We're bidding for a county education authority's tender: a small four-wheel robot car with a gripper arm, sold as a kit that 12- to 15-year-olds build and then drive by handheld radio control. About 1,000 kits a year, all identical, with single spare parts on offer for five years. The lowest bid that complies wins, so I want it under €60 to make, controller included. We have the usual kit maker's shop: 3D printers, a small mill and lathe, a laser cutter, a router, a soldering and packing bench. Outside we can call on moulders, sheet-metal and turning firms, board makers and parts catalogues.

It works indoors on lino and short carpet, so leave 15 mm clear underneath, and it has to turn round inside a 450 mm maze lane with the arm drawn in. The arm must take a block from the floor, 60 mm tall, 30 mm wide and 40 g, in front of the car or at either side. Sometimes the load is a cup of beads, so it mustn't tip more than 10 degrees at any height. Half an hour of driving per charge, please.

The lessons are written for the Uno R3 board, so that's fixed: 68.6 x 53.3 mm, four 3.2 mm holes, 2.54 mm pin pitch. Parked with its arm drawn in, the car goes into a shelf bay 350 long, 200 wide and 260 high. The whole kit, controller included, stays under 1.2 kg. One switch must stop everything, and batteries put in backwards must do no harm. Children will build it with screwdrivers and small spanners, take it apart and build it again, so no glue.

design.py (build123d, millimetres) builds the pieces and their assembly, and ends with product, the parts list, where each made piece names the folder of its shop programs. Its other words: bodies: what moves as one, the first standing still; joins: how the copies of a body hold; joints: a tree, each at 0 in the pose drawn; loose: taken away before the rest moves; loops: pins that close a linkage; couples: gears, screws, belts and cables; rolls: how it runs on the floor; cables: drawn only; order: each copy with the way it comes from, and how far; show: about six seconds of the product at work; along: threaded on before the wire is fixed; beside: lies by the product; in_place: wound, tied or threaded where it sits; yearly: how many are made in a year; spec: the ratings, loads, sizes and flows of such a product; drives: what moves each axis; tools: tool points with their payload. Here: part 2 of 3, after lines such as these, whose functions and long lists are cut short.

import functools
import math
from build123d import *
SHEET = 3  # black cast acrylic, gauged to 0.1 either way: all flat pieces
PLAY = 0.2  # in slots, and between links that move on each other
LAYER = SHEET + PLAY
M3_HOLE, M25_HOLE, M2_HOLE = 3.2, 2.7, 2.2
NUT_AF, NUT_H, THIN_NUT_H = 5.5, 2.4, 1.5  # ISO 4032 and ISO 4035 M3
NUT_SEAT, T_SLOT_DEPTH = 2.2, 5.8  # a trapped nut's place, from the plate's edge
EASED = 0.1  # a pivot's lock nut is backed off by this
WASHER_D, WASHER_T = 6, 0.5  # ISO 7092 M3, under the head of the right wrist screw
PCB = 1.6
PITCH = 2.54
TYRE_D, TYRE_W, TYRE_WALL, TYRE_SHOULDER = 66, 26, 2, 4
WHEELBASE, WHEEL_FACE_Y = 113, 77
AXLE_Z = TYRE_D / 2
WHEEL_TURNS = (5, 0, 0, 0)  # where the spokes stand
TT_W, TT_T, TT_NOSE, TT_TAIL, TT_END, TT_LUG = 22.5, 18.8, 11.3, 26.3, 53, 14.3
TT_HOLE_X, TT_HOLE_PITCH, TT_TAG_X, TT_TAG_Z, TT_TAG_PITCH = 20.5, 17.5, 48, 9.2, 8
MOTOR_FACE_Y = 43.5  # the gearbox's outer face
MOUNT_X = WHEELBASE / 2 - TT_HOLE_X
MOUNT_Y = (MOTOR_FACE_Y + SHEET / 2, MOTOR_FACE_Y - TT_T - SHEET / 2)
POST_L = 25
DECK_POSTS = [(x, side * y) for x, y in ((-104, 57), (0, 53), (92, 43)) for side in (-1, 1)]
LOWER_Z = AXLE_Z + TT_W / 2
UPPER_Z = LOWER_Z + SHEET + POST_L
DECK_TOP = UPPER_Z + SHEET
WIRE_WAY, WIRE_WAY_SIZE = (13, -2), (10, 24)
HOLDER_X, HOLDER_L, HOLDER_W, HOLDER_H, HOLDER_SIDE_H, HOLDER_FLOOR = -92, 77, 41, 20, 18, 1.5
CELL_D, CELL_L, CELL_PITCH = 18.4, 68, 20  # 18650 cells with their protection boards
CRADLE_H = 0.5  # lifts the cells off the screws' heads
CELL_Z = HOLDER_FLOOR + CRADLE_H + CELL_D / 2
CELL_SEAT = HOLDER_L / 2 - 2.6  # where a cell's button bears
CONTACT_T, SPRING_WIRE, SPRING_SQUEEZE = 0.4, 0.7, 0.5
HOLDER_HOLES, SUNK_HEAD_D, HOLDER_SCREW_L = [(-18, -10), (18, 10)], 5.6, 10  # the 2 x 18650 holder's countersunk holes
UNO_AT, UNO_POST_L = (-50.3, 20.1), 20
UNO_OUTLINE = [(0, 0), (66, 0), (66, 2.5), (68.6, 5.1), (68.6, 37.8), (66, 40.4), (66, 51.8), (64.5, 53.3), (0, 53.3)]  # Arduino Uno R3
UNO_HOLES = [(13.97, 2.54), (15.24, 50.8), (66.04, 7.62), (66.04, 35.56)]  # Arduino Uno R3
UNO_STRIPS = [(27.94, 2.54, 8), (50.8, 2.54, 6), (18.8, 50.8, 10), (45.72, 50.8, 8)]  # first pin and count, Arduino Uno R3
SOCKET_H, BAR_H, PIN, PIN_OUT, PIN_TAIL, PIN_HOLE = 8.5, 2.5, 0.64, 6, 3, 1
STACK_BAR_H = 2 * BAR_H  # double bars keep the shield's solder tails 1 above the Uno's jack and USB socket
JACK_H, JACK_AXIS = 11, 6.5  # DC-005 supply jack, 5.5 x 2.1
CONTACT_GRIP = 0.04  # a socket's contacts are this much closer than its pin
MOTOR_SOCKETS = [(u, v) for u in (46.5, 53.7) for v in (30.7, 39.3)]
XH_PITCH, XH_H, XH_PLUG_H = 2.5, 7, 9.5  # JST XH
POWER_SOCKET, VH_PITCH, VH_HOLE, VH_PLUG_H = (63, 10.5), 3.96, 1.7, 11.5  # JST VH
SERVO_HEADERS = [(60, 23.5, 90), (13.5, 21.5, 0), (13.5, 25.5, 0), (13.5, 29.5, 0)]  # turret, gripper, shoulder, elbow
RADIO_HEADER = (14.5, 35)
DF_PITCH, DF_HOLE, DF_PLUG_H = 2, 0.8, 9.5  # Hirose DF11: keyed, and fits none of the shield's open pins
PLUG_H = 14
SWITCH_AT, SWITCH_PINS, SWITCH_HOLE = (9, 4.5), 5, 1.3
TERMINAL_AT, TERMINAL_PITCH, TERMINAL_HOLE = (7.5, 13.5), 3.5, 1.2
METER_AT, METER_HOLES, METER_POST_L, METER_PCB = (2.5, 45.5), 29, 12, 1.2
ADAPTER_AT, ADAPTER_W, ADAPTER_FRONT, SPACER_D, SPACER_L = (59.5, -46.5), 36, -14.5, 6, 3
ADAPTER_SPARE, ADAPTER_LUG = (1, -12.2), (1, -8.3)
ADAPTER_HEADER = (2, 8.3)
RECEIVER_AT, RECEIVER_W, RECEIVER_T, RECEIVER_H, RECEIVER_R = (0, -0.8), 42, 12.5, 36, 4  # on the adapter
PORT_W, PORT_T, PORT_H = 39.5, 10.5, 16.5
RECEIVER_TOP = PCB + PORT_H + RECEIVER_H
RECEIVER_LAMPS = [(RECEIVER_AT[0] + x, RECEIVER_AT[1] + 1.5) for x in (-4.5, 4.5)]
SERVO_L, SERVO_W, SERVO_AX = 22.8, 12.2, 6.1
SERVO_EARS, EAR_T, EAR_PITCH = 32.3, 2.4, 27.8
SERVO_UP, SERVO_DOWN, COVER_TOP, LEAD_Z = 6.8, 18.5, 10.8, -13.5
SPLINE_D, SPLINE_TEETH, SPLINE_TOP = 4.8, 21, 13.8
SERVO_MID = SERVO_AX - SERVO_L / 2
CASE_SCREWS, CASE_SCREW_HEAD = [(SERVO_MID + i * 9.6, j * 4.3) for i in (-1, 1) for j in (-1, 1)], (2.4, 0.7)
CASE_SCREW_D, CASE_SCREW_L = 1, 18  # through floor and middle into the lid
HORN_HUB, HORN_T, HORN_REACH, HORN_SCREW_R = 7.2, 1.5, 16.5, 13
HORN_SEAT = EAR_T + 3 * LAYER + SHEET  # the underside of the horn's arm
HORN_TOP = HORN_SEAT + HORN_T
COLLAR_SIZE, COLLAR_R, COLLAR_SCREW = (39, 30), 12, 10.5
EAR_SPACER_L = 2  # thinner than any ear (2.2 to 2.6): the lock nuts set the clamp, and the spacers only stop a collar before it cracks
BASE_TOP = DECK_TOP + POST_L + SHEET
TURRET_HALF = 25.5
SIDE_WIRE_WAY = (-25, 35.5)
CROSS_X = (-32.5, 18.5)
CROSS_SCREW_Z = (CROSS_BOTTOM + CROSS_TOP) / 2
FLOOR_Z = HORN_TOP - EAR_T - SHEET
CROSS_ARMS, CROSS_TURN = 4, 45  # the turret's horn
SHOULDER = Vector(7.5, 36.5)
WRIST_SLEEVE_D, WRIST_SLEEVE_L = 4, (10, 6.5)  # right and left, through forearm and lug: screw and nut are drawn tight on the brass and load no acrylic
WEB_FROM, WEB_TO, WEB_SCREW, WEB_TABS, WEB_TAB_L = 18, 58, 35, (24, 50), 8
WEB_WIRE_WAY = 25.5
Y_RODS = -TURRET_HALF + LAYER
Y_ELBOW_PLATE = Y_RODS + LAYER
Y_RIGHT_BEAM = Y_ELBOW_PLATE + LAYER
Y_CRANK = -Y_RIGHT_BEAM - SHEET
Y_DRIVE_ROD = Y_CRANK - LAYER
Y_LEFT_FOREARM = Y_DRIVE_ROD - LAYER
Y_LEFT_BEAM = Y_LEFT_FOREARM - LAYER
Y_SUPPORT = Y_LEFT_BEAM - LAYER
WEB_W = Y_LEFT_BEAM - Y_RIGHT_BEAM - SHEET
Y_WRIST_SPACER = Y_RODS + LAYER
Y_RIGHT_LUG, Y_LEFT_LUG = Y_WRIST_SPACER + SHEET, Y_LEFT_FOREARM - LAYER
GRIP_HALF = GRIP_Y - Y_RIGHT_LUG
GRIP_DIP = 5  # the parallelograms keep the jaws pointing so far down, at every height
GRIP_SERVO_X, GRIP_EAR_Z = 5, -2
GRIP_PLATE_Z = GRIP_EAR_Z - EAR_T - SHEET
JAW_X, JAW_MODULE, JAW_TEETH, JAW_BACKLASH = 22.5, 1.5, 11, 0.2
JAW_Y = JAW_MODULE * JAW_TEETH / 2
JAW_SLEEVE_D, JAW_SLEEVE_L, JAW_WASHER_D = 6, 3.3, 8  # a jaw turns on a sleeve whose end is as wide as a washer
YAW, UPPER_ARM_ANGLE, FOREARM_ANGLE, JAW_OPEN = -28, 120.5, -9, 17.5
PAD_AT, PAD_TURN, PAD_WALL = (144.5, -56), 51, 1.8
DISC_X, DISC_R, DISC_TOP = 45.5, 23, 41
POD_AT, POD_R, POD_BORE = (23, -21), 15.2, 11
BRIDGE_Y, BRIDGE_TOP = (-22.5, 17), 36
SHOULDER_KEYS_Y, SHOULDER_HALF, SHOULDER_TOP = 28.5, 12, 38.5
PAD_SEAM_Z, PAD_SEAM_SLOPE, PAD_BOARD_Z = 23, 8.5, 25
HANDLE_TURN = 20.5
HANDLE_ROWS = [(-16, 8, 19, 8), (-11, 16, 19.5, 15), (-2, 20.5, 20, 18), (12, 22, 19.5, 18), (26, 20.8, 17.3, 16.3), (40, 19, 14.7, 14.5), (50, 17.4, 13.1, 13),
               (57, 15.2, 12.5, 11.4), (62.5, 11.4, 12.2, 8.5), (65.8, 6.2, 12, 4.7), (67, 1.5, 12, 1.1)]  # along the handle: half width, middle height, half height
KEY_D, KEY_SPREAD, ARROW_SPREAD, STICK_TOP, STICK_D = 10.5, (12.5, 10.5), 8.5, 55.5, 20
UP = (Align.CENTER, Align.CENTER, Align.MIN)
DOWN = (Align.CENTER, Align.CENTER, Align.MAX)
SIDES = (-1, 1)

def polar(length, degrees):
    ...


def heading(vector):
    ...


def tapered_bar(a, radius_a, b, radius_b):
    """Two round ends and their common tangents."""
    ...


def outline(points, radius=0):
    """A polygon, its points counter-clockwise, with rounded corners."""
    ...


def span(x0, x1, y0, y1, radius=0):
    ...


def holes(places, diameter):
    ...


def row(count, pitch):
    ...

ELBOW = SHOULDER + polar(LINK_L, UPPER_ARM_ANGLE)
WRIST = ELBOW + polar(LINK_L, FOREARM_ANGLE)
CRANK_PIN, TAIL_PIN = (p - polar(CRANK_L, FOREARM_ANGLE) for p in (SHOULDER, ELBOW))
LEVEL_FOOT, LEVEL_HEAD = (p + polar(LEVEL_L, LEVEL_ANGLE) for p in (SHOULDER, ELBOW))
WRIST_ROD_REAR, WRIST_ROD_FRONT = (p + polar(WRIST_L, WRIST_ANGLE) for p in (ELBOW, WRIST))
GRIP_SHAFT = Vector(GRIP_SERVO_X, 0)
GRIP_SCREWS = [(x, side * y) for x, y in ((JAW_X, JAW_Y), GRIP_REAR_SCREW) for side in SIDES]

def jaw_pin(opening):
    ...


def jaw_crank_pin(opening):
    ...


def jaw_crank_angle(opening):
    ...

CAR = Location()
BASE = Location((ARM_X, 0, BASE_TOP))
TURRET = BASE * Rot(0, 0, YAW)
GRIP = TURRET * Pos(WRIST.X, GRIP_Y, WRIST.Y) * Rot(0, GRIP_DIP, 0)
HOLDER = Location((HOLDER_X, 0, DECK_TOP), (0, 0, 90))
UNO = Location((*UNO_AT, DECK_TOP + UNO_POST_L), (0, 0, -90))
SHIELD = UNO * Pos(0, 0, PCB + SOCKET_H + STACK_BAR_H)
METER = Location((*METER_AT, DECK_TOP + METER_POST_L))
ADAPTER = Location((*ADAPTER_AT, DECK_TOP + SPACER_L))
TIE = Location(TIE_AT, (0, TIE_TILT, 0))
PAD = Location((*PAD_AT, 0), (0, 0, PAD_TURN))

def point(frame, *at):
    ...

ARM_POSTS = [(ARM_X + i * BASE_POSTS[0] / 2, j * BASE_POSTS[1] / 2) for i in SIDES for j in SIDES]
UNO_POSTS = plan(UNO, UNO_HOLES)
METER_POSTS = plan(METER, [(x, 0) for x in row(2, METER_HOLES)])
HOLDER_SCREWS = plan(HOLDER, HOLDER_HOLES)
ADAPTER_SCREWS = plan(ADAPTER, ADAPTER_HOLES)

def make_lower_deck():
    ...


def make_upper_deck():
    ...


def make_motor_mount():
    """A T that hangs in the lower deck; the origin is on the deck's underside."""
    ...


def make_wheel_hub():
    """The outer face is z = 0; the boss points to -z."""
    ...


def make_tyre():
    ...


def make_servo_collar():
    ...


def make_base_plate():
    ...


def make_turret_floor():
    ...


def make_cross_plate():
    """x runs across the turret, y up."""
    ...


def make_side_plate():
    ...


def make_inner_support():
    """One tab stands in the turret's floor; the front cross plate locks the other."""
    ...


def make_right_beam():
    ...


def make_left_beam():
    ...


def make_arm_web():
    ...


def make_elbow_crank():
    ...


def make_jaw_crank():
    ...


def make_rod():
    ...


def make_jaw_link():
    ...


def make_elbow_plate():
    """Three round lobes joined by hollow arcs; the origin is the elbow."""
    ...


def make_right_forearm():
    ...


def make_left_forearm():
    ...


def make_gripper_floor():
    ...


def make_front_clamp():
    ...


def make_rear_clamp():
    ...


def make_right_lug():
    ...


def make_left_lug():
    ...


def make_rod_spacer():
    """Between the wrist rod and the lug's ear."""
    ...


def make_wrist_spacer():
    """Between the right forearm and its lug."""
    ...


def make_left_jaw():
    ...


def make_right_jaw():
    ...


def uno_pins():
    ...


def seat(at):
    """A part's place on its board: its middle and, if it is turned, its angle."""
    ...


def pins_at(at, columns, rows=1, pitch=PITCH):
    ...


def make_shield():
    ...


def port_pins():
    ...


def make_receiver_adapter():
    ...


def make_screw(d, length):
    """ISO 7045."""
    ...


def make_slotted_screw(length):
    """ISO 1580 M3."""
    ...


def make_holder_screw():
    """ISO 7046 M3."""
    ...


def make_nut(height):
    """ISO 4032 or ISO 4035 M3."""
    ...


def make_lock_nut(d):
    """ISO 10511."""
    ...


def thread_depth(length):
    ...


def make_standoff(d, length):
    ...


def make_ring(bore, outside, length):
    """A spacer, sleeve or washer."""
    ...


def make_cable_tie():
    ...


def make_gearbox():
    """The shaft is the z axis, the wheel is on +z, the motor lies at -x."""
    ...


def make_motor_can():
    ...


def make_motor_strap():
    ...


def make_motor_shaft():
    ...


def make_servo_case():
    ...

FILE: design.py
def make_servo_screws():
    """The four long screws that close the case."""
    with BuildPart() as screws:
        with Locations(*[(x, y, 0.1 - SERVO_DOWN) for x, y in CASE_SCREWS]):
            Cylinder(CASE_SCREW_HEAD[0] / 2, CASE_SCREW_HEAD[1], align=UP)
            Cylinder(CASE_SCREW_D / 2, CASE_SCREW_HEAD[1] + CASE_SCREW_L, align=UP)
            for turn in (0, 90):
                Box(1.4, 0.35, 0.4, rotation=(0, 0, turn), align=UP, mode=Mode.SUBTRACT)
    return screws.part


def spline():
    """21-tooth micro servo spline."""
    return outline([polar(SPLINE_D / 2 - 0.25 * (k % 2), k * 180 / SPLINE_TEETH) for k in range(2 * SPLINE_TEETH)])


def make_servo_output():
    with BuildPart() as output:
        with Locations((0, 0, COVER_TOP - 4)):
            Cylinder(SPLINE_D / 2, 4.4, align=UP)
        with BuildSketch(Plane.XY.offset(COVER_TOP + 0.4)):
            add(spline())
        extrude(amount=SPLINE_TOP - COVER_TOP - 0.4)
        with Locations((0, 0, SPLINE_TOP)):
            Cylinder(1, 5, align=DOWN, mode=Mode.SUBTRACT)
    return output.part


def make_horn(arms):
    with BuildPart() as horn:
        with Locations((0, 0, HORN_TOP)):
            Cylinder(HORN_HUB / 2, HORN_TOP - COVER_TOP - 0.5, align=DOWN)
        with BuildSketch(Plane.XY.offset(HORN_SEAT)):
            with PolarLocations(0, arms):
                add(tapered_bar((0, 0), 3.3, (HORN_REACH - 2.1, 0), 2.1))
                add(holes([(HORN_SCREW_R, 0)], M2_HOLE), mode=Mode.SUBTRACT)  # the outer hole is opened for an M2 screw
                add(holes([(7, 0), (10, 0)], 1), mode=Mode.SUBTRACT)
        extrude(amount=HORN_T)
        with BuildSketch(Plane.XY.offset(SPLINE_TOP)):
            add(spline())
        extrude(amount=COVER_TOP - SPLINE_TOP, mode=Mode.SUBTRACT)
        with Locations((0, 0, HORN_TOP)):
            CounterBoreHole(M2_HOLE / 2, 2.3, HORN_T)
    return horn.part


# ======== Bought: supply and electronics

def make_cell():
    with BuildPart() as cell:
        Cylinder(CELL_D / 2, CELL_L - 1.2, align=UP)
        fillet(cell.edges().filter_by(GeomType.CIRCLE), 0.5)
        Cylinder(3.3, CELL_L, align=UP)
    return cell.part


def make_cell_holder():
    with BuildPart() as tray:
        with BuildSketch(Plane.YZ) as section:
            add(span(-HOLDER_W / 2, HOLDER_W / 2, 0, HOLDER_H))
            fillet(section.vertices().group_by(Axis.Y)[-1], 4)
        extrude(amount=HOLDER_L / 2, both=True)
        with Locations((0, 0, HOLDER_FLOOR)):
            Box(HOLDER_L - 3, HOLDER_W - 2.2, HOLDER_H, align=UP, mode=Mode.SUBTRACT)
            Box(26, 1, 4, align=UP)  # rib between the cells
            with GridLocations(52, 0, 2, 1):
                Box(2, HOLDER_W - 2.2, CRADLE_H, align=UP)
        with Locations((0, 0, HOLDER_SIDE_H)):
            Box(HOLDER_L - 3, HOLDER_W, HOLDER_H, align=UP, mode=Mode.SUBTRACT)
        with BuildSketch(Plane.XZ):
            add(outline([(-11, 13), (11, 13), (14, HOLDER_H), (-14, HOLDER_H)], 1))
        extrude(amount=HOLDER_W, both=True, mode=Mode.SUBTRACT)  # room for fingers
        with Locations(*[(x, y, HOLDER_FLOOR) for x, y in HOLDER_HOLES]):
            CounterSinkHole(M3_HOLE / 2, SUNK_HEAD_D / 2, counter_sink_angle=90)
        with Locations(*[Location((side * HOLDER_L / 2, y, CELL_Z), (0, 90, 0)) for side in SIDES for y in row(2, CELL_PITCH)]):
            Cylinder(1.5, 3, mode=Mode.SUBTRACT)  # eyelets
    return tray.part


def make_cell_contacts():
    """Plates, eyelets, buttons and conical springs."""
    wall = HOLDER_L / 2 - 1.5
    rise = wall - CONTACT_T + CELL_SEAT - CELL_L + SPRING_SQUEEZE - SPRING_WIRE / 2
    turns = [Vector((5.4 - 0.4 * k) * (-1) ** k, 0, rise * k / 6) for k in range(7)]
    with BuildPart() as spring:
        with BuildLine() as coil:
            for k, (a, b) in enumerate(zip(turns, turns[1:])):
                TangentArc(a, b, tangent=(0, (-1) ** k, 0))
        with BuildSketch(Plane(turns[0], z_dir=(0, 1, 0))):
            Circle(SPRING_WIRE / 2)
        sweep(path=coil.line)
    with BuildPart() as plate:
        with BuildSketch(Plane.XZ):
            Polygon((1.1, CONTACT_T), (1.1, -1.5 - CONTACT_T), (3, -1.5 - CONTACT_T), (3, -1.5), (1.5, -1.5), (1.5, 0), (6.2, 0), (6.2, CONTACT_T), align=None)
        revolve(axis=Axis.Z)
        with Locations((0, 0, -1.5)):
            with PolarLocations(2.6, 6):
                Box(1.8, 0.6, CONTACT_T, align=DOWN, mode=Mode.SUBTRACT)  # the eyelet's rim is split into a star
    with BuildPart() as contacts:
        for way, y in zip(SIDES, row(2, CELL_PITCH)):
            for side in SIDES:
                with Locations(Location((side * wall, y, CELL_Z), (0, -90 * side, 0))):
                    add(plate.part)
                    with Locations((0, 0, CONTACT_T)):
                        if side == way:
                            Cylinder(3, wall - CONTACT_T - CELL_SEAT, align=UP)
                        else:
                            add(spring.part)
    return contacts.part


def make_controller_board():
    with BuildPart() as board:
        with BuildSketch():
            add(outline(UNO_OUTLINE))
            add(holes(UNO_HOLES, M3_HOLE), mode=Mode.SUBTRACT)
        extrude(amount=PCB)
    return board.part


def make_controller_sockets():
    """Socket strips, supply jack, processor and the bar of the programming header."""
    with BuildPart() as parts:
        with BuildSketch(Plane.XY.offset(PCB)):
            for u, v, count in UNO_STRIPS:
                add(span(u - 1, u + (count - 1) * PITCH + 1, v - 1.25, v + 1.25))
        extrude(amount=SOCKET_H)
        with Locations(*[(u, v, PCB + SOCKET_H) for u, v in uno_pins()]):
            Box(PIN - CONTACT_GRIP, PIN - CONTACT_GRIP, PIN_OUT + 0.5, align=DOWN, mode=Mode.SUBTRACT)
        for u, v, length, width, height in ((4.5, 7.6, 13, 9, JACK_H), (46, 16.4, 35, 9.5, 7), (20, 34, 5, 5, 1), (7.5, 17.5, 6.5, 6.5, 1.7), (64.9, 27.9, 2 * PITCH, 3 * PITCH, BAR_H)):
            with Locations((u, v, PCB)):
                Box(length, width, height, align=UP)
        with Locations(Location((-2, 7.6, PCB + JACK_AXIS), (0, 90, 0))):
            Cylinder(3.1, 9, align=UP, mode=Mode.SUBTRACT)
    return parts.part


def make_controller_usb():
    """USB-B socket, crystal, capacitors and programming pins."""
    with BuildPart() as parts:
        with Locations((1.8, 38.1, PCB)):
            Box(16, 12, 10.7, align=UP)
        with Locations((-6.2, 38.1, PCB + 5.5)):
            Box(16, 8.4, 7.8, mode=Mode.SUBTRACT)
        with BuildSketch(Plane.XY.offset(PCB)):
            with Locations((19, 26)):
                SlotOverall(11, 4.5)
            add(holes([(18.5, 9.5), (25, 9.5)], 6))
        extrude(amount=4.5)
        with Locations(*[(u, v, PCB + BAR_H) for u, v in pins_at((64.9, 27.9), 2, 3)]):
            Box(PIN, PIN, PIN_OUT, align=UP)
    return parts.part


def make_stacking_header():
    """Four strips under the shield, on the Uno's pattern."""
    with BuildPart() as header:
        with BuildSketch():
            for u, v, count in UNO_STRIPS:
                add(span(u - 1.2, u + (count - 1) * PITCH + 1.2, v - 1.25, v + 1.25))
        extrude(amount=-STACK_BAR_H)
        with Locations(*[(u, v, PIN_TAIL) for u, v in uno_pins()]):
            Box(PIN, PIN, PIN_TAIL + STACK_BAR_H + PIN_OUT, align=DOWN)
    return header.part


def make_servo_header():
    with BuildPart() as header:
        Box(3 * PITCH, PITCH, BAR_H, align=UP)
        with Locations(*[(x, 0, -PIN_TAIL) for x in row(3, PITCH)]):
            Box(PIN, PIN, PIN_TAIL + BAR_H + PIN_OUT, align=UP)
    return header.part


def make_servo_plug():
    with BuildPart() as plug:
        with Locations((0, 0, BAR_H)):
            Box(3 * PITCH + 0.2, PITCH + 0.1, PLUG_H, align=UP)
            with GridLocations(PITCH, PITCH, 3, 1):
                Box(PIN - CONTACT_GRIP, PIN - CONTACT_GRIP, PIN_OUT + 0.5, align=UP, mode=Mode.SUBTRACT)
        with Locations(*[(x, -(PITCH + 0.1) / 2, BAR_H + 9) for x in row(3, PITCH)]):
            Box(1.4, 0.6, 3, align=UP, mode=Mode.SUBTRACT)  # windows of the contacts' barbs
    return plug.part


def shrouded_socket(size, height, pins, pin):
    with BuildPart() as socket:
        Box(*size, height, align=UP)
        with Locations((0, 0, 1.8)):
            Box(size[0] - 1.6, size[1] - 1.6, height, align=UP, mode=Mode.SUBTRACT)
        with Locations((size[0] / 2 - 0.4, 0, 2.5)):
            Box(0.8, 1.6, height, align=UP, mode=Mode.SUBTRACT)  # key slot
        with Locations(*[(x, y, -PIN_TAIL) for x, y in pins]):
            Box(pin, pin, PIN_TAIL + height - 1, align=UP)
    return socket.part


def keyed_plug(size, socket_height, pins, pin, height):
    with BuildPart() as plug:
        with Locations((0, 0, 1.8)):
            Box(size[0] - 1.6, size[1] - 1.6, height - 1.8, align=UP)
        with Locations((0, 0, height)):
            Box(size[0] - 1, size[1], 1, align=DOWN)  # finger rim
        with Locations((size[0] / 2 - 0.5, 0, 3)):
            Box(0.8, 1.4, height - 3, align=UP)  # key
        with Locations(*pins):
            Box(pin - CONTACT_GRIP, pin - CONTACT_GRIP, socket_height - 0.5, align=UP, mode=Mode.SUBTRACT)
    return plug.part


XH = ((5.75, 7.4), XH_H, pins_at((0, 0), 1, 2, XH_PITCH), PIN)
VH = ((8.5, 7.9), 9.4, pins_at((0, 0), 1, 2, VH_PITCH), 1.14)
DF = ((8, 5.6), 7, pins_at((0, 0), 3, 2, DF_PITCH), 0.5)


def make_power_switch():
    """A latching push switch that lies on the shield, its knob toward the tail."""
    with BuildPart() as switch:
        Box(8, 8, 8, align=UP)
        chamfer(switch.faces().sort_by(Axis.Z)[-1].edges(), 0.4)
        with Locations(*[(0, y, 0) for y in row(2, SWITCH_PINS)]):
            Box(0.9, 0.5, PIN_TAIL, align=DOWN)
    return switch.part


def make_switch_knob():
    with BuildPart() as knob:
        with Locations(Location((0, -4, 4.5), (90, 0, 0))):
            Cylinder(2, 5.5, align=UP)
        fillet(knob.edges().filter_by(GeomType.CIRCLE).sort_by(Axis.Y)[0], 0.6)
    return knob.part


def make_terminal_block():
    with BuildPart() as block:
        with BuildSketch(Plane.XZ):
            Polygon((-3.4, 0), (3.4, 0), (3.4, 6), (2.3, 8.5), (-2.3, 8.5), (-3.4, 5.5), align=None)
        extrude(amount=TERMINAL_PITCH, both=True)
        for y in row(2, TERMINAL_PITCH):
            with Locations((0, y, 8.5)):
                Cylinder(1.3, 1.5, align=DOWN, mode=Mode.SUBTRACT)  # screws
            with Locations((-3.4, y, 2.8)):
                Box(4, 2.4, 2.6, mode=Mode.SUBTRACT)  # wire entries
            with Locations((0, y, 0)):
                Cylinder(0.45, PIN_TAIL, align=DOWN)
    return block.part


def make_meter_board():
    with BuildPart() as board:
        with BuildSketch():
            Rectangle(23, 15)
            SlotCenterToCenter(METER_HOLES, 6.5)
            add(holes([(x, 0) for x in row(2, METER_HOLES)], M3_HOLE), mode=Mode.SUBTRACT)
        extrude(amount=METER_PCB)
    return board.part


def make_meter_display():
    with BuildPart() as display:
        with Locations((0, 0, METER_PCB)):
            Box(22.5, 14, 7, align=UP)
    return display.part


def make_meter_face():
    """The dark face of three seven-segment digits."""
    with BuildPart() as face:
        with BuildSketch(Plane.XY.offset(METER_PCB + 7)):
            Rectangle(22.1, 13.6)
            for x in row(3, 7.4):
                with Locations(*[(x, y) for y in row(3, 4.6)]):
                    Rectangle(3, 0.9, mode=Mode.SUBTRACT)
                with Locations(*[(x + dx, y) for dx in row(2, 4.4) for y in row(2, 4.6)]):
                    Rectangle(0.9, 3.4, mode=Mode.SUBTRACT)
        extrude(amount=0.2)
    return face.part


def receiver_nose(less=0):
    with BuildSketch() as nose:
        with Locations(RECEIVER_AT):
            RectangleRounded(PORT_W - 3 - less, PORT_T - 3 - less, 2)
    return nose.sketch


def make_receiver_port():
    """Nine-pin PlayStation socket, upright, in the adapter's frame."""
    with BuildPart() as port:
        with BuildSketch(Plane.XY.offset(PCB)):
            with Locations(RECEIVER_AT):
                RectangleRounded(PORT_W, PORT_T, 2)
        extrude(amount=PORT_H)
        with BuildSketch(Plane.XY.offset(PCB)):
            add(tapered_bar((ADAPTER_LUG[0], RECEIVER_AT[1]), 2.3, ADAPTER_LUG, 2.3))
            add(holes([ADAPTER_LUG], M2_HOLE), mode=Mode.SUBTRACT)
        extrude(amount=1)  # fixing lug
        with BuildSketch(Plane.XY.offset(PCB + PORT_H)):
            add(receiver_nose(CONTACT_GRIP))
        extrude(amount=-8.5, mode=Mode.SUBTRACT)
        with Locations(*[(x, y, PCB) for x, y in port_pins()]):
            Cylinder(0.4, PIN_TAIL, align=DOWN)
    return port.part


def make_receiver():
    x, y = RECEIVER_AT
    with BuildPart() as receiver:
        with BuildSketch(Plane.XY.offset(PCB + PORT_H)):
            with Locations(RECEIVER_AT):
                RectangleRounded(PORT_W + 0.5, RECEIVER_T - 1, RECEIVER_R - 1)
        with BuildSketch(Plane.XY.offset(RECEIVER_TOP)):
            with Locations(RECEIVER_AT):
                RectangleRounded(RECEIVER_W, RECEIVER_T, RECEIVER_R)
        loft()
        fillet(receiver.faces().sort_by(Axis.Z)[-1].edges(), 1.2)
        with Locations(*[(x + side * (RECEIVER_W / 2 + 0.6 - 0.03 * drop), y, RECEIVER_TOP - drop) for side in SIDES for drop in range(8, 30, 7)]):
            Box(2.6, RECEIVER_T, 1.5, mode=Mode.SUBTRACT)  # finger grooves
        with Locations((x, y + 1.5, RECEIVER_TOP)):
            Box(RECEIVER_W, 0.3, 0.6, mode=Mode.SUBTRACT)  # seam of the two shells
        with BuildSketch(Plane((x, y - RECEIVER_T / 2, RECEIVER_TOP - 27), (1, 0, 0), (0, -1, 0))):
            for radius in (20, 17, 14):
                Circle(radius + 0.4)
                Circle(radius - 0.4, mode=Mode.SUBTRACT)
            Polygon((0, 0), (14, 25), (-14, 25), align=None, mode=Mode.INTERSECT)
        extrude(amount=-0.5, mode=Mode.SUBTRACT)  # wave grooves
        with BuildSketch(Plane.XY.offset(PCB + PORT_H)):
            add(receiver_nose())
        extrude(amount=-8)
        with Locations(*[(*at, RECEIVER_TOP) for at in RECEIVER_LAMPS]):
            Cylinder(1.5, 2, align=DOWN, mode=Mode.SUBTRACT)
    return receiver.part


def make_receiver_lamps():
    with BuildPart() as lamps:
        with Locations(*[(*at, RECEIVER_TOP - 2) for at in RECEIVER_LAMPS]):
            Cylinder(1.5, 2.2, align=UP)
    return lamps.part


# ======== Bought: gamepad

def pad_handle(side, wall):
    frame = Location((side * DISC_X, 0, 0), (0, 0, side * HANDLE_TURN))
    rows = [r for r in HANDLE_ROWS if min(r[1], r[3]) > wall + 3 * bool(wall)]
    with BuildPart() as handle:
        for along, half_width, middle, half_height in rows:
            with BuildSketch(Plane(frame * Plane((0, -along, middle), (1, 0, 0), (0, -1, 0)).location)):
                Ellipse(half_width - wall, half_height - wall)
        loft()
    return handle.part


def pad_drum(at, radius, low, high, round_low, round_high):
    with BuildPart() as drum:
        with Locations((*at, low)):
            Cylinder(radius, high - low, align=UP)
        fillet(drum.edges().filter_by(GeomType.CIRCLE).sort_by(Axis.Z)[0], round_low)
        fillet(drum.edges().filter_by(GeomType.CIRCLE).sort_by(Axis.Z)[-1], round_high)
    return drum.part


def pad_block(x0, x1, y0, y1, low, high, corner, edge):
    with BuildPart() as block:
        with BuildSketch(Plane.XY.offset(low)):
            add(span(x0, x1, y0, y1, corner))
        extrude(amount=high - low)
        fillet(block.edges().filter_by(Plane.XY), edge)
    return block.part


def pad_form(wall):
    """The gamepad's outside or, with a wall, the room in it."""
    with BuildPart() as form:
        add(pad_block(-DISC_X + 10, DISC_X - 10, BRIDGE_Y[0] + wall, BRIDGE_Y[1] - wall, 12 + wall, BRIDGE_TOP - wall, 3, 1.5))
        for side in SIDES:
            x = side * DISC_X
            add(pad_drum((x, 0), DISC_R - wall, 11 + wall, DISC_TOP - wall, 7, 1))
            add(pad_drum((side * POD_AT[0], POD_AT[1]), POD_R - wall, 9.5 + wall, DISC_TOP - 0.7 - wall, 4, 0.6))
            add(pad_block(x - SHOULDER_HALF + wall, x + SHOULDER_HALF - wall, 8, SHOULDER_KEYS_Y - wall, wall, SHOULDER_TOP - wall, 4, 2))
            add(pad_handle(side, wall))
    return form.part


def pad_keys(grow=0):
    """Outlines of the round keys, the arrows and the three small keys."""
    with BuildSketch() as rounds:
        add(holes([(DISC_X + i * KEY_SPREAD[0], j * KEY_SPREAD[1]) for i, j in ((1, 0), (-1, 0), (0, 1), (0, -1))], KEY_D + 2 * grow))
    with BuildSketch() as arrows:
        with Locations((-DISC_X, 0)):
            with PolarLocations(ARROW_SPREAD, 4):
                add(outline([(-5.5 - grow, 0), (-1.5, -4 - grow), (4 + grow, -4 - grow), (4 + grow, 4 + grow), (-1.5, 4 + grow)], 1.2))
    with BuildSketch() as small:
        with Locations((-12.5, 3.5), (0, -10.5)):
            RectangleRounded(7.5 + 2 * grow, 4.2 + 2 * grow, 0.6)
        add(outline([(9.5 - grow, 0.7 - 1.5 * grow), (18.5 + 3 * grow, 3.5), (9.5 - grow, 6.3 + 1.5 * grow)], 0.5))
    return rounds.sketch, arrows.sketch, small.sketch


PAD_SEAM = Plane((0, 0, PAD_SEAM_Z), (1, 0, 0), (0, -math.sin(math.radians(PAD_SEAM_SLOPE)), math.cos(math.radians(PAD_SEAM_SLOPE))))


@functools.cache
def pad_shell():
    with BuildPart() as shell:
        add(pad_form(0))
        add(pad_form(PAD_WALL), mode=Mode.SUBTRACT)
        with BuildSketch(Plane.XY.offset(BRIDGE_TOP - 3)):
            add(pad_keys(0.2))
            add(holes([(side * POD_AT[0], POD_AT[1]) for side in SIDES], 2 * POD_BORE))
        extrude(amount=12, mode=Mode.SUBTRACT)
        with BuildSketch(Plane.XY.offset(DISC_TOP - 0.6)):
            with Locations((-DISC_X, 0), (DISC_X, 0)):
                RectangleRounded(37, 13.5, 1)
                RectangleRounded(13.5, 34, 1)
        extrude(amount=1, mode=Mode.SUBTRACT)  # sunk crosses
        with Locations((0, BRIDGE_Y[0], 17)):
            Box(10, 5, 4, mode=Mode.SUBTRACT)  # window of the slide switch
    return shell.part


def make_gamepad_top():
    with BuildPart() as top:
        add(pad_shell())
        split(bisect_by=PAD_SEAM, keep=Keep.TOP)
    return top.part


def make_gamepad_bottom():
    with BuildPart() as bottom:
        add(pad_shell())
        split(bisect_by=PAD_SEAM, keep=Keep.BOTTOM)
        with Locations(*[(x, 3, 13) for x in row(3, 18)]):
            Cylinder(2.5, PAD_BOARD_Z - 13, align=UP)  # posts of the board
    return bottom.part


def make_gamepad_board():
    with BuildPart() as board:
        with BuildSketch(Plane.XY.offset(PAD_BOARD_Z)):
            add(span(-DISC_X - 15, DISC_X + 15, -12, 13, 5))
            add(span(-POD_AT[0] - 8.5, POD_AT[0] + 8.5, -20, 0, 1))
            for side in SIDES:
                with Locations((side * POD_AT[0], POD_AT[1])):
                    RectangleRounded(17, 17, 2)
        extrude(amount=PCB)
        with Locations(*[(side * POD_AT[0], POD_AT[1], PAD_BOARD_Z + PCB) for side in SIDES]):
            Box(13, 13, 6, align=UP)  # stick modules
    return board.part


def make_gamepad_keys():
    rounds, arrows, small = pad_keys()
    with BuildPart() as keys:
        for shape, top, edge in ((rounds, DISC_TOP + 3, 0.9), (small, BRIDGE_TOP + 2, 0.3)):
            with BuildPart() as caps:
                with BuildSketch(Plane.XY.offset(PAD_BOARD_Z + PCB)):
                    add(shape)
                extrude(amount=top - PAD_BOARD_Z - PCB)
                fillet(caps.edges().group_by(Axis.Z)[-1], edge)
        for side in SIDES:
            for low in (11, 27):
                add(pad_block(side * DISC_X - 7, side * DISC_X + 7, SHOULDER_KEYS_Y, SHOULDER_KEYS_Y + 2, low, low + 8, 0.9, 0.5))
        with Locations((1.5, BRIDGE_Y[0] + 1.5, 15)):
            Box(3, 4, 3.5, align=UP)  # slide switch
    return keys.part


def make_gamepad_arrows():
    with BuildPart() as arrows:
        with BuildSketch(Plane.XY.offset(PAD_BOARD_Z + PCB)):
            add(pad_keys()[1])
        extrude(amount=DISC_TOP + 3 - PAD_BOARD_Z - PCB)
        fillet(arrows.edges().group_by(Axis.Z)[-1], 0.7)
    return arrows.part


def make_gamepad_stick():
    foot, cap = PAD_BOARD_Z + PCB + 6, STICK_D / 2
    with BuildPart() as stick:
        with BuildSketch(Plane.XZ):
            with BuildLine():
                Polyline((0, STICK_TOP), (0, foot), (POD_BORE - 0.3, foot), (POD_BORE - 0.3, DISC_TOP - 4))
                ThreePointArc((POD_BORE - 0.3, DISC_TOP - 4), (8, DISC_TOP - 0.2), (4, DISC_TOP + 2))
                Polyline((4, DISC_TOP + 2), (4, STICK_TOP - 8), (cap - 1.5, STICK_TOP - 6.5))
                ThreePointArc((cap - 1.5, STICK_TOP - 6.5), (cap, STICK_TOP - 4.3), (cap - 1.5, STICK_TOP - 2))
                TangentArc((0, STICK_TOP), (cap - 1.5, STICK_TOP - 2), tangent=(1, 0))
            make_face()
        revolve(axis=Axis.Z)
    return stick.part


# ======== Places

X, Y, Z = Vector(1, 0, 0), Vector(0, 1, 0), Vector(0, 0, 1)


def facing(frame, at, way, across=None):
    """A place whose z axis points that way: toward a screw's head, or away from what a nut bears on."""
    return frame * Plane(at, across or X, way).location


def in_layer(pivot, y):
    return Vector(pivot.X, y, pivot.Y)


def slope(angle):
    return in_layer(polar(1, angle), 0)


def upright(pivot, y, angle=0):
    """A flat piece in the turret's layer y, turned about its first pivot."""
    return facing(TURRET, in_layer(pivot, y + SHEET), -Y, slope(angle))


def on_plan(places, z, way=Z):
    return [facing(CAR, (x, y, z), way) for x, y in places]


def on_shield(at):
    return SHIELD * Pos(0, 0, PCB) * seat(at)


CORNERS = [(end, side) for side in SIDES for end in SIDES]  # rear right, front right, rear left, front left
MOTORS = [facing(CAR, (end * WHEELBASE / 2, side * (MOTOR_FACE_Y - TT_T), AXLE_Z), Y * side, X * end) for end, side in CORNERS]
WHEELS = [motor * Pos(0, 0, WHEEL_FACE_Y - MOTOR_FACE_Y + TT_T) * Rot(0, 0, turn) for motor, turn in zip(MOTORS, WHEEL_TURNS)]
SERVOS = [facing(BASE, (0, 0, -SHEET - EAR_T), Z, -X),
          facing(TURRET, in_layer(SHOULDER, -TURRET_HALF - EAR_T), Y),
          facing(TURRET, in_layer(SHOULDER, TURRET_HALF + EAR_T), -Y),
          facing(GRIP, (GRIP_SERVO_X, 0, GRIP_EAR_Z), -Z)]
HORNS = [servo * Rot(0, 0, turn) for servo, turn in zip(SERVOS, (YAW + CROSS_TURN, -UPPER_ARM_ANGLE, FOREARM_ANGLE + 180, -jaw_crank_angle(JAW_OPEN)))]
WEB = facing(TURRET, in_layer(SHOULDER, Y_LEFT_BEAM - WEB_W / 2), slope(UPPER_ARM_ANGLE + 90), slope(UPPER_ARM_ANGLE)) * Pos(0, 0, -SHEET / 2)
JAW_Z, JAW_LINK_Z, JAW_CRANK_Z = (GRIP_PLATE_Z - k * LAYER for k in (1, 2, 3))
JAW_PIN, JAW_CRANK_PIN = jaw_pin(JAW_OPEN), jaw_crank_pin(JAW_OPEN)


def pivot(at, first_layer, layers, head):
    """Places of a pivot's screw and lock nut; head is the side (-1 right, 1 left) of the screw's head."""
    faces = (first_layer, first_layer + layers * LAYER - PLAY)[::-head]
    return facing(TURRET, in_layer(at, faces[0]), Y * head), facing(TURRET, in_layer(at, faces[1] - head * EASED), -Y * head)


def grip_pivot(at, low):
    return facing(GRIP, (at.X, at.Y, low), -Z), facing(GRIP, (at.X, at.Y, low + LAYER + SHEET + EASED), Z)


PIVOTS = [pivot(SHOULDER, Y_SUPPORT, 2, 1), pivot(CRANK_PIN, Y_DRIVE_ROD, 2, -1), pivot(TAIL_PIN, Y_LEFT_FOREARM, 2, 1), pivot(ELBOW, Y_LEFT_BEAM, 2, 1),
          pivot(LEVEL_FOOT, -TURRET_HALF, 2, -1), pivot(LEVEL_HEAD, Y_RODS, 2, -1), pivot(WRIST_ROD_REAR, Y_RODS, 2, -1),
          grip_pivot(JAW_CRANK_PIN, JAW_CRANK_Z), grip_pivot(JAW_PIN, JAW_LINK_Z)]
ELBOW_PIVOT = pivot(ELBOW, Y_RODS, 3, -1)
EAR_PIVOT = facing(TURRET, in_layer(WRIST_ROD_FRONT, Y_RIGHT_LUG + SHEET), Y), facing(TURRET, in_layer(WRIST_ROD_FRONT, Y_RODS - EASED), -Y)  # a low head clears the servo
WRIST_PIVOTS = [facing(GRIP, (0, side * (GRIP_HALF - SHEET), 0), Y * side) for side in SIDES]
WEB_BOLT = SHOULDER + polar(WEB_SCREW, UPPER_ARM_ANGLE)
T_JOINTS = [*[facing(TURRET, (x, side * TURRET_HALF, CROSS_SCREW_Z), Y * side) for side in SIDES for x in CROSS_X],
            *[facing(TURRET, in_layer(WEB_BOLT, y), Y * side, slope(UPPER_ARM_ANGLE + 90)) for side, y in zip(SIDES, (Y_RIGHT_BEAM, Y_LEFT_BEAM + SHEET))]]
FLIP = Rot(180, 0, 0)
HORN_JOINTS = [*[HORNS[0] * Pos(*polar(HORN_SCREW_R, k * 360 / CROSS_ARMS)) * Pos(0, 0, HORN_TOP + SHEET) for k in range(CROSS_ARMS)],
               *[place * Pos(HORN_SCREW_R, 0, HORN_SEAT - SHEET) * FLIP for place in HORNS[1:]]]
COLLAR_JOINTS = [place * Pos(SERVO_MID, y, 0) for place in SERVOS[:3] for y in row(2, 2 * COLLAR_SCREW)]
GRIP_JOINTS = [GRIP * Pos(*at, GRIP_PLATE_Z) * FLIP for at in GRIP_SCREWS]
JAWS = [GRIP * Location((JAW_X, side * JAW_Y, JAW_Z), (0, 0, side * JAW_OPEN)) for side in SIDES]
RADIO_HEADERS = [on_shield(RADIO_HEADER), ADAPTER * Pos(*ADAPTER_HEADER, PCB)]

if __name__ == "__main__":
    mount, collar, side_plate, cross_plate, link, hub, tyre = make_motor_mount(), make_servo_collar(), make_side_plate(), make_cross_plate(), make_rod(), make_wheel_hub(), make_tyre()
    gearbox, can, strap, shaft, case, output = make_gearbox(), make_motor_can(), make_motor_strap(), make_motor_shaft(), make_servo_case(), make_servo_output()
    nut, lock_nut, small_nut, post, horn, cell, stick = make_nut(NUT_H), make_lock_nut(3), make_lock_nut(2), make_standoff(3, POST_L), make_horn(1), make_cell(), make_gamepad_stick()
    uno_post, meter_post, holder_screw = make_standoff(2.5, UNO_POST_L), make_standoff(3, METER_POST_L), make_holder_screw()

    spacer, ear_spacer = make_ring(M3_HOLE, SPACER_D, SPACER_L), make_ring(M3_HOLE, SPACER_D, EAR_SPACER_L)
    jaw_sleeve, jaw_washer, thin_nut = make_ring(3.1, JAW_SLEEVE_D, JAW_SLEEVE_L), make_ring(M3_HOLE, JAW_WASHER_D, WASHER_T), make_nut(THIN_NUT_H)
    xh_socket, xh_plug, radio_header, radio_plug = shrouded_socket(*XH), keyed_plug(*XH, XH_PLUG_H), shrouded_socket(*DF), keyed_plug(*DF, DF_PLUG_H)
    servo_header, servo_plug, servo_screws = make_servo_header(), make_servo_plug(), make_servo_screws()
    assembly = Compound(children=[
        Pos(0, 0, LOWER_Z) * make_lower_deck(),  # Lower deck-1
        Pos(0, 0, UPPER_Z) * make_upper_deck(),  # Upper deck-1
        *[facing(CAR, (end * MOUNT_X, side * y + SHEET / 2, LOWER_Z), -Y) * mount for end, side in CORNERS for y in MOUNT_Y],  # Motor mount
        *[place * gearbox for place in MOTORS],  # Gearbox
        *[place * can for place in MOTORS],  # Drive motor
        *[place * strap for place in MOTORS],  # Motor strap
        *[place * Rot(0, 0, turn) * shaft for place, turn in zip(MOTORS, WHEEL_TURNS)],  # Motor shaft
        *[place * Pos(-TT_HOLE_X, y, TT_T + SHEET) * make_screw(3, 30) for place in MOTORS for y in row(2, TT_HOLE_PITCH)],  # Motor screw
        *[place * Pos(-TT_HOLE_X, y, -SHEET) * FLIP * lock_nut for place in MOTORS for y in row(2, TT_HOLE_PITCH)],  # Motor nut
        *[place * hub for place in WHEELS],  # Wheel hub
        *[place * Pos(0, 0, -TYRE_W / 2) * tyre for place in WHEELS],  # Tyre
        *[place * post for place in on_plan(DECK_POSTS, LOWER_Z + SHEET) + on_plan(ARM_POSTS, DECK_TOP)],  # Standoff
        *[place * make_screw(3, 8) for place in on_plan(DECK_POSTS, LOWER_Z, -Z) + on_plan(DECK_POSTS, DECK_TOP)],  # Deck screw
        *[place * make_screw(3, 8) for place in on_plan(ARM_POSTS + METER_POSTS, UPPER_Z, -Z) + on_plan(ARM_POSTS, BASE_TOP)],  # Post screw
        HOLDER * make_cell_holder(),  # Cell holder-1
        HOLDER * make_cell_contacts(),  # Cell contacts-1
        *[facing(HOLDER, (way * (CELL_SEAT - CELL_L), y, CELL_Z), X * way, Y) * cell for way, y in zip(SIDES, row(2, CELL_PITCH))],  # Cell
        *[place * holder_screw for place in on_plan(HOLDER_SCREWS, DECK_TOP + HOLDER_FLOOR)],  # Holder screw
        *[place * nut for place in on_plan(HOLDER_SCREWS, UPPER_Z, -Z)],  # Holder nut
        *[place * lock_nut for place in on_plan(ADAPTER_SCREWS, UPPER_Z, -Z)],  # Deck nut
        *[place * uno_post for place in on_plan(UNO_POSTS, DECK_TOP)],  # Controller post
        *[place * make_screw(2.5, 8) for place in on_plan(UNO_POSTS, UPPER_Z, -Z) + on_plan(UNO_POSTS, DECK_TOP + UNO_POST_L + PCB)],  # Controller screw
        UNO * make_controller_board(),  # Controller board-1
        UNO * make_controller_sockets(),  # Controller sockets-1
        UNO * make_controller_usb(),  # Controller USB-1
        SHIELD * make_shield(),  # Shield-1
        SHIELD * make_stacking_header(),  # Stacking header-1
        *[on_shield(at) * xh_socket for at in MOTOR_SOCKETS],  # Motor socket
        *[on_shield(at) * xh_plug for at in MOTOR_SOCKETS],  # Motor plug
        on_shield(POWER_SOCKET) * shrouded_socket(*VH),  # Power socket-1
        on_shield(POWER_SOCKET) * keyed_plug(*VH, VH_PLUG_H),  # Power plug-1
        *[on_shield(at) * servo_header for at in SERVO_HEADERS],  # Servo header
        *[on_shield(at) * servo_plug for at in SERVO_HEADERS],  # Servo plug
        *[place * radio_header for place in RADIO_HEADERS],  # Radio header
        *[place * radio_plug for place in RADIO_HEADERS],  # Radio plug
        on_shield(SWITCH_AT) * make_power_switch(),  # Power switch-1
        on_shield(SWITCH_AT) * make_switch_knob(),  # Switch knob-1
        on_shield(TERMINAL_AT) * make_terminal_block(),  # Terminal block-1
        TIE * make_cable_tie(),  # Cable tie-1
        *[place * meter_post for place in on_plan(METER_POSTS, DECK_TOP)],  # Meter post
        METER * make_meter_board(),  # Meter board-1
        METER * make_meter_display(),  # Meter display-1
        METER * make_meter_face(),  # Meter face-1
        *[place * make_screw(3, 6) for place in on_plan(METER_POSTS, DECK_TOP + METER_POST_L + METER_PCB)],  # Meter screw
        *[place * spacer for place in on_plan(ADAPTER_SCREWS, DECK_TOP)],  # Spacer
        ADAPTER * make_receiver_adapter(),  # Receiver adapter-1
        *[place * make_screw(3, 12) for place in on_plan(ADAPTER_SCREWS, DECK_TOP + SPACER_L + PCB)],  # Adapter screw
        ADAPTER * make_receiver_port(),  # Receiver port-1
        ADAPTER * Pos(*ADAPTER_LUG, PCB + 1) * make_screw(2, 5),  # Port screw-1
        ADAPTER * Pos(*ADAPTER_LUG, 0) * FLIP * small_nut,  # Port nut-1
        ADAPTER * make_receiver(),  # Receiver-1
        ADAPTER * make_receiver_lamps(),  # Receiver lamps-1
        BASE * Pos(0, 0, -SHEET) * make_base_plate(),  # Base plate-1
        *[place * case for place in SERVOS],  # Servo case
        *[place * servo_screws for place in SERVOS],  # Servo screws
        *[place * output for place in HORNS],  # Servo output
        HORNS[0] * make_horn(CROSS_ARMS),  # Cross horn-1
        *[place * horn for place in HORNS[1:]],  # Horn
        *[place * Pos(0, 0, HORN_SEAT) * make_screw(2, 5) for place in HORNS],  # Centre screw
        *[place * make_screw(2, 8) for place in HORN_JOINTS],  # Horn screw
        *[place * Pos(0, 0, -SHEET - HORN_T) * FLIP * small_nut for place in HORN_JOINTS],  # Horn nut
        *[place * Pos(0, 0, -SHEET) * collar for place in SERVOS[:3]],  # Servo collar
        *[place * Pos(0, 0, EAR_T + SHEET) * make_screw(3, 14) for place in COLLAR_JOINTS],  # Collar screw
        *[place * Pos(0, 0, EAR_T - EAR_SPACER_L) * ear_spacer for place in COLLAR_JOINTS],  # Ear spacer
        *[place * Pos(0, 0, -SHEET) * FLIP * lock_nut for place in COLLAR_JOINTS],  # Collar nut
        TURRET * Pos(0, 0, FLOOR_Z) * make_turret_floor(),  # Turret floor-1
        *[facing(TURRET, (x - SHEET / 2, 0, 0), X, Y) * cross_plate for x in CROSS_X],  # Cross plate
        *[upright(Vector(), y) * side_plate for y in (-TURRET_HALF, TURRET_HALF - SHEET)],  # Side plate
        upright(Vector(), Y_SUPPORT) * make_inner_support(),  # Inner support-1
        *[place * make_screw(3, 8) for place in T_JOINTS],  # Frame screw
        *[place * Pos(0, 0, -SHEET - NUT_SEAT) * FLIP * nut for place in T_JOINTS],  # Frame nut
        upright(SHOULDER, Y_RIGHT_BEAM, UPPER_ARM_ANGLE) * make_right_beam(),  # Right beam-1
        upright(SHOULDER, Y_LEFT_BEAM, UPPER_ARM_ANGLE) * make_left_beam(),  # Left beam-1
        WEB * make_arm_web(),  # Arm web-1
        upright(SHOULDER, Y_CRANK, FOREARM_ANGLE + 180) * make_elbow_crank(),  # Elbow crank-1
        upright(CRANK_PIN, Y_DRIVE_ROD, UPPER_ARM_ANGLE) * link,  # Rod-1
        upright(LEVEL_FOOT, Y_RODS, UPPER_ARM_ANGLE) * link,  # Rod-2
        upright(WRIST_ROD_REAR, Y_RODS, FOREARM_ANGLE) * link,  # Rod-3
        upright(ELBOW, Y_ELBOW_PLATE) * make_elbow_plate(),  # Elbow plate-1
        upright(ELBOW, Y_RODS, FOREARM_ANGLE) * make_right_forearm(),  # Right forearm-1
        upright(ELBOW, Y_LEFT_FOREARM, FOREARM_ANGLE) * make_left_forearm(),  # Left forearm-1
        *[head * make_screw(3, 12) for head, _ in PIVOTS],  # Pivot screw
        ELBOW_PIVOT[0] * make_screw(3, 14),  # Elbow screw-1
        EAR_PIVOT[0] * make_slotted_screw(14),  # Ear screw-1
        *[place * lock_nut for _, place in [*PIVOTS, ELBOW_PIVOT, EAR_PIVOT]],  # Pivot nut
        upright(WRIST_ROD_FRONT, Y_WRIST_SPACER) * make_rod_spacer(),  # Rod spacer-1
        upright(WRIST, Y_WRIST_SPACER) * make_wrist_spacer(),  # Wrist spacer-1
        WRIST_PIVOTS[0] * make_ring(3.1, WRIST_SLEEVE_D, WRIST_SLEEVE_L[0]),  # Right wrist sleeve-1
        WRIST_PIVOTS[0] * Pos(0, 0, WRIST_SLEEVE_L[0]) * make_ring(M3_HOLE, WASHER_D, WASHER_T),  # Wrist washer-1
        WRIST_PIVOTS[0] * Pos(0, 0, WRIST_SLEEVE_L[0] + WASHER_T) * make_screw(3, 12),  # Right wrist screw-1
        WRIST_PIVOTS[1] * make_ring(3.1, WRIST_SLEEVE_D, WRIST_SLEEVE_L[1]),  # Left wrist sleeve-1
        WRIST_PIVOTS[1] * Pos(0, 0, WRIST_SLEEVE_L[1]) * make_screw(3, 8),  # Left wrist screw-1
        *[place * FLIP * Rot(0, 0, 90) * thin_nut for place in WRIST_PIVOTS],  # Wrist nut
        upright(WRIST, Y_RIGHT_LUG, -GRIP_DIP) * make_right_lug(),  # Right lug-1
        upright(WRIST, Y_LEFT_LUG, -GRIP_DIP) * make_left_lug(),  # Left lug-1
        GRIP * Pos(0, 0, GRIP_PLATE_Z) * make_gripper_floor(),  # Gripper floor-1
        GRIP * Pos(0, 0, GRIP_EAR_Z) * make_front_clamp(),  # Front clamp-1
        GRIP * Pos(0, 0, GRIP_EAR_Z) * make_rear_clamp(),  # Rear clamp-1
        *[place * jaw_sleeve for place in GRIP_JOINTS[:2]],  # Jaw sleeve
        *[place * Pos(0, 0, JAW_SLEEVE_L) * jaw_washer for place in GRIP_JOINTS[:2]],  # Jaw washer
        *[place * Pos(0, 0, JAW_SLEEVE_L + WASHER_T) * make_screw(3, 18) for place in GRIP_JOINTS[:2]],  # Jaw screw
        *[place * make_screw(3, 14) for place in GRIP_JOINTS[2:]],  # Gripper screw
        *[place * Pos(0, 0, -SHEET) * FLIP * ear_spacer for place in GRIP_JOINTS],  # Ear spacer
        *[GRIP * Pos(*at, GRIP_EAR_Z + SHEET) * lock_nut for at in GRIP_SCREWS],  # Gripper nut
        JAWS[0] * make_right_jaw(),  # Right jaw-1
        JAWS[1] * make_left_jaw(),  # Left jaw-1
        GRIP * Location(JAW_CRANK_PIN + Z * JAW_LINK_Z, (0, 0, heading(JAW_PIN - JAW_CRANK_PIN))) * make_jaw_link(),  # Jaw link-1
        GRIP * Location(GRIP_SHAFT + Z * JAW_CRANK_Z, (0, 0, jaw_crank_angle(JAW_OPEN))) * make_jaw_crank(),  # Jaw crank-1
        PAD * make_gamepad_top(),  # Gamepad top-1
        PAD * make_gamepad_bottom(),  # Gamepad bottom-1
        PAD * make_gamepad_board(),  # Gamepad board-1
        PAD * make_gamepad_keys(),  # Gamepad keys-1
        PAD * make_gamepad_arrows(),  # Gamepad arrows-1
        *[PAD * Pos(side * POD_AT[0], POD_AT[1], 0) * stick for side in SIDES],  # Gamepad stick
    ])


# ======== Leads

def lead(stations, colours, d, across, enters, leaves=None):
    """Wires side by side along stations (body, point); across is their direction of spread at the first station.
    enters and leaves: where each colour's terminal lies from the last and the first station. The wires twist into line with them and fan out."""
    spots = [Vector(at) for _, at in stations]
    ways = [((spots[k] - spots[max(k - 1, 0)]) / max((spots[k] - spots[max(k - 1, 0)]).length, 1) +
             (spots[min(k + 1, len(spots) - 1)] - spots[k]) / max((spots[min(k + 1, len(spots) - 1)] - spots[k]).length, 1)).normalized() for k in range(len(spots))]
    spreads = []
    for way in ways:
        across = (across - way * across.dot(way)).normalized()
        spreads.append(across)
    twist = across.get_signed_angle(enters[-1] - enters[0], ways[-1])
    for k, share in ((-4, 1 / 3), (-3, 2 / 3)):
        spreads[k] = spreads[k].rotate(Axis(spots[k], ways[k]), share * twist)
    offsets = [[spread * offset for offset in row(len(colours), d + 0.05)] for spread in spreads]
    offsets[-2:] = enters, enters
    if leaves:
        offsets[:2] = leaves, leaves
    return [{"d": d, "finish": f"{colour} plastic", "through": [[body, list(at + offset[k]), list(way)] for (body, _), at, way, offset in zip(stations, spots, ways, offsets)]}
            for k, colour in enumerate(colours)]


def on(body, frame, *places):
    return [(body, point(frame, *at)) for at in places]


def way_of(frame, vector):
    return point(frame, *vector) - frame.position


def terminals(place, *pattern):
    """Where a part's pins lie from its middle; pattern: columns, rows and pitch."""
    return [way_of(place, pin) for pin in pins_at((0, 0), *pattern)]


def into_plug(place, height):
    return on("chassis", place, (0, 0, height + 5), (0, 0, height))


def out_of_servo(k, body):
    return on(body, SERVOS[k], (SERVO_AX, 0, LEAD_Z), (SERVO_AX + 3, 0, LEAD_Z))


def under_servo(side):
    return on("turret", TURRET, *[(x, side * y, z) for x, y, z in ((21.5, 40.5, 34.5), (23, 39, 29), (20, 39, 24), (13, 41, 22), (2, 42, 21))])


def through_tie(k):
    return on("chassis", TIE, *[(x, 0, 1.2 * (k - 1.5)) for x in (3, -3)])


SERVO_COLOURS, THIN, THICK = ("#6b3416", "#d8321e", "#f5901e"), 1.1, 1.4
PLUG_TOP = BAR_H + PLUG_H
SERVO_PLUGS = [into_plug(on_shield(at), PLUG_TOP) for at in SERVO_HEADERS]
SERVO_PINS = [terminals(on_shield(at), 3) for at in SERVO_HEADERS]  # ground, 5 V, signal
WEB_WAY = on("upper arm", WEB, *[(WEB_WIRE_WAY, 0, SHEET / 2 + z) for z in (-4, 4)])
# The turret's leads leave it above the receiver's top and hang in loops to its left, each about 20 longer than a quarter turn and a level arm draw out
LEADS = [
    *lead(out_of_servo(0, "chassis") + on("chassis", CAR, (70, 2, 83), (54, 6, 89), (46, 8, 105), (42, 8, 122), (30, 8, 129), (14, 8, 132)) + through_tie(0)
          + on("chassis", CAR, (-6, 4, 152), (-3, -4, 169), (-6, -13, 186), (-18, -24, 190), (-26, -34, 173), (-27, -39, 147)) + SERVO_PLUGS[0], SERVO_COLOURS, THIN, -Y, SERVO_PINS[0]),
    *lead(out_of_servo(1, "turret") + under_servo(-1) + on("turret", TURRET, (-13, -40, 23), (-23, -35, 32), (SIDE_WIRE_WAY[0], -28, SIDE_WIRE_WAY[1]),
                                                          (SIDE_WIRE_WAY[0], -21, SIDE_WIRE_WAY[1]), (-31, -15, 38), (-42, -13, 38))
          + on("chassis", CAR, (53, 15, 131), (53, 22, 110), (52, 27, 92), (45, 29, 86), (39, 28, 95), (37, 25, 118), (31, 21, 135), (19, 15, 142), (10, 10, 143)) + through_tie(3)
          + on("chassis", CAR, (-8, 8, 153), (-15, 7, 157), (-22, 7, 153), (-24.5, 7, 143.5)) + SERVO_PLUGS[2], SERVO_COLOURS, THIN, Z, SERVO_PINS[2]),
    *lead(out_of_servo(2, "turret") + under_servo(1) + on("turret", TURRET, (-14, 42, 19))
          + on("chassis", CAR, (88, 54, 112), (70, 60, 91), (50, 60, 85), (37, 56, 99), (35, 46, 123), (28, 34, 136), (15, 23, 137), (9, 13, 138))
          + through_tie(2) + on("chassis", CAR, (-9, 8, 149.5), (-16, 7, 149), (-20.5, 7, 142.5)) + SERVO_PLUGS[3], SERVO_COLOURS, THIN, Z, SERVO_PINS[3]),
    *lead(out_of_servo(3, "gripper") + on("gripper", GRIP, (18, 0, 12.5), (20, -0.5, 16), (18, -1.5, 19.3), (12, -2, 20), (-10, -2, 18.5))
          + on("forearm", TURRET, (15, -7, 111), (-15, -6, 111.5), (-25, -5, 110), (-27, -5, 103)) + on("upper arm", TURRET, (-19, -5, 94), (-4, -5, 78), (3, -5, 67))
          + WEB_WAY + on("turret", TURRET, (-18, -4, 50), (-30, -2, 43), (-41, 0, 39))
          + on("chassis", CAR, (59, 31, 130), (65, 41, 109), (69, 47, 89), (60, 49, 80), (46, 46, 81), (31, 40, 91), (28, 28, 109), (18, 17, 121), (9, 11, 135)) + through_tie(1)
          + on("chassis", CAR, (-7, 12, 151), (-13, 12, 158), (-22, 10, 161), (-28, 7, 154), (-29, 7, 143.5)) + SERVO_PLUGS[1], SERVO_COLOURS, THIN, way_of(TURRET, -Y), SERVO_PINS[1]),
    *[wire for motor, socket, (end, side), y in zip(MOTORS, (2, 3, 0, 1), CORNERS, (-6, -10.5, 6, 1.5)) for wire in
      lead(on("chassis", motor, (-TT_TAG_X, 0, TT_T / 2 - TT_TAG_Z), (-TT_TAG_X, 0, -5)) + on("chassis", CAR, (6 + 5 * end, y + side * 3, AXLE_Z + 5), (WIRE_WAY[0], y, LOWER_Z),
           (WIRE_WAY[0], y, DECK_TOP + 3), (WIRE_WAY[0], y - 1, 118), (7, y - 5, 141 + y / 2), (-4, y / 2 - 16, 152 + y / 2))
           + on("chassis", on_shield(MOTOR_SOCKETS[socket]), (-3, 2, 28)) + into_plug(on_shield(MOTOR_SOCKETS[socket]), XH_PLUG_H), ("#c81e1e", "black"), THICK, way_of(motor, Y),
           terminals(on_shield(MOTOR_SOCKETS[socket]), 1, 2, XH_PITCH), terminals(motor, 1, 2, TT_TAG_PITCH))],
    *lead(on("chassis", HOLDER, (-HOLDER_L / 2, 0, 3.5), (-HOLDER_L / 2 - 4, 0, 3.5)) + on("chassis", CAR, (-89, -48, 78), (-80, -51, 78), (-61, -49, 78), (-47, -39, 78), (-43, -29, 78), (-52, -22, 79),
          (-63, -29, 82), (-62, -40, 98), (-58, -42, 119), (-56, -43, 130), (-50, -43, 136.5), (-43.5, -43, 135)) + into_plug(on_shield(POWER_SOCKET), VH_PLUG_H), ("black", "#c81e1e"), 1.7, X,
          terminals(on_shield(POWER_SOCKET), 1, 2, VH_PITCH)),
    *lead(on("chassis", METER, (8, 7.5, METER_PCB / 2), (8, 10.5, METER_PCB / 2))
          + on("chassis", CAR, (14, 61, 88), (22, 61, 88), (35, 52, 82), (42, 34, 78), (39, 15, 78), (24, 13, 79), (10, 18, 98), (3, 21, 119), (-9, 24, 130), (-24, 29, 128), (-35, 28, 119.5))
          + on("chassis", on_shield(TERMINAL_AT), (-8, 0, 2.8), (-1.4, 0, 2.8)), ("#c81e1e", "black"), THIN, X, terminals(on_shield(TERMINAL_AT), 1, 2, TERMINAL_PITCH)),
    *lead(into_plug(RADIO_HEADERS[0], DF_PLUG_H)[::-1] + on("chassis", CAR, (-13, 5.6, 133), (-6, 8, 137), (7, 13, 128), (20, 8, 104), (28, -6, 82), (39, -20, 82), (46, -27, 92), (51, -33, 101), (58, -37, 101))
          + into_plug(RADIO_HEADERS[1], DF_PLUG_H), ("black",) * 6, THIN, -Y, terminals(RADIO_HEADERS[1], 3, 2, DF_PITCH), terminals(RADIO_HEADERS[0], 3, 2, DF_PITCH)),
]


# ======== Product

def copies(name, *numbers):
    return [f"{name}-{k}" for k in numbers]


def first(name, count):
    return copies(name, *range(1, count + 1))


def single(*names):
    return [f"{name}-1" for name in names]


def pivot_set(*numbers):
    return copies("Pivot screw", *numbers) + copies("Pivot nut", *numbers)


def horn_set(*numbers):
    return copies("Horn screw", *numbers) + copies("Horn nut", *numbers)


def bought(name, finish, material, grams, **more):
    return {"bought": name, "finish": finish, "material": material, "grams": grams, **more}


def tapped(d, pitch, start, end):
    return {"male": False, "d": d, "pitch": pitch, "from": [0, 0, start], "to": [0, 0, end]}


def standoff(d, pitch, length, across_flats, grams):
    return bought(f"hexagon standoff M{d} x {length}, female-female, {across_flats} across flats, brass", "brass", "brass", grams,
                  threads=[tapped(d, pitch, 0, thread_depth(length)), tapped(d, pitch, length, length - thread_depth(length))])


def hinge(name, parent, child, at, axis, **more):
    return {"name": name, "type": "hinge", "on": parent, "moves": child, "at": list(at), "axis": list(axis), **more}


def put(names, way=Z, travel=30, **more):
    return {"put": [names] if isinstance(names, str) else names, "from": list(way), "travel": travel, **more}


def group(name, *steps):
    return {"group": name, "steps": list(steps)}


def start(names):
    return {"put": [names] if isinstance(names, str) else names}


def servo(k):
    return [f"Servo case-{k}", f"Servo output-{k}", f"Servo screws-{k}"]
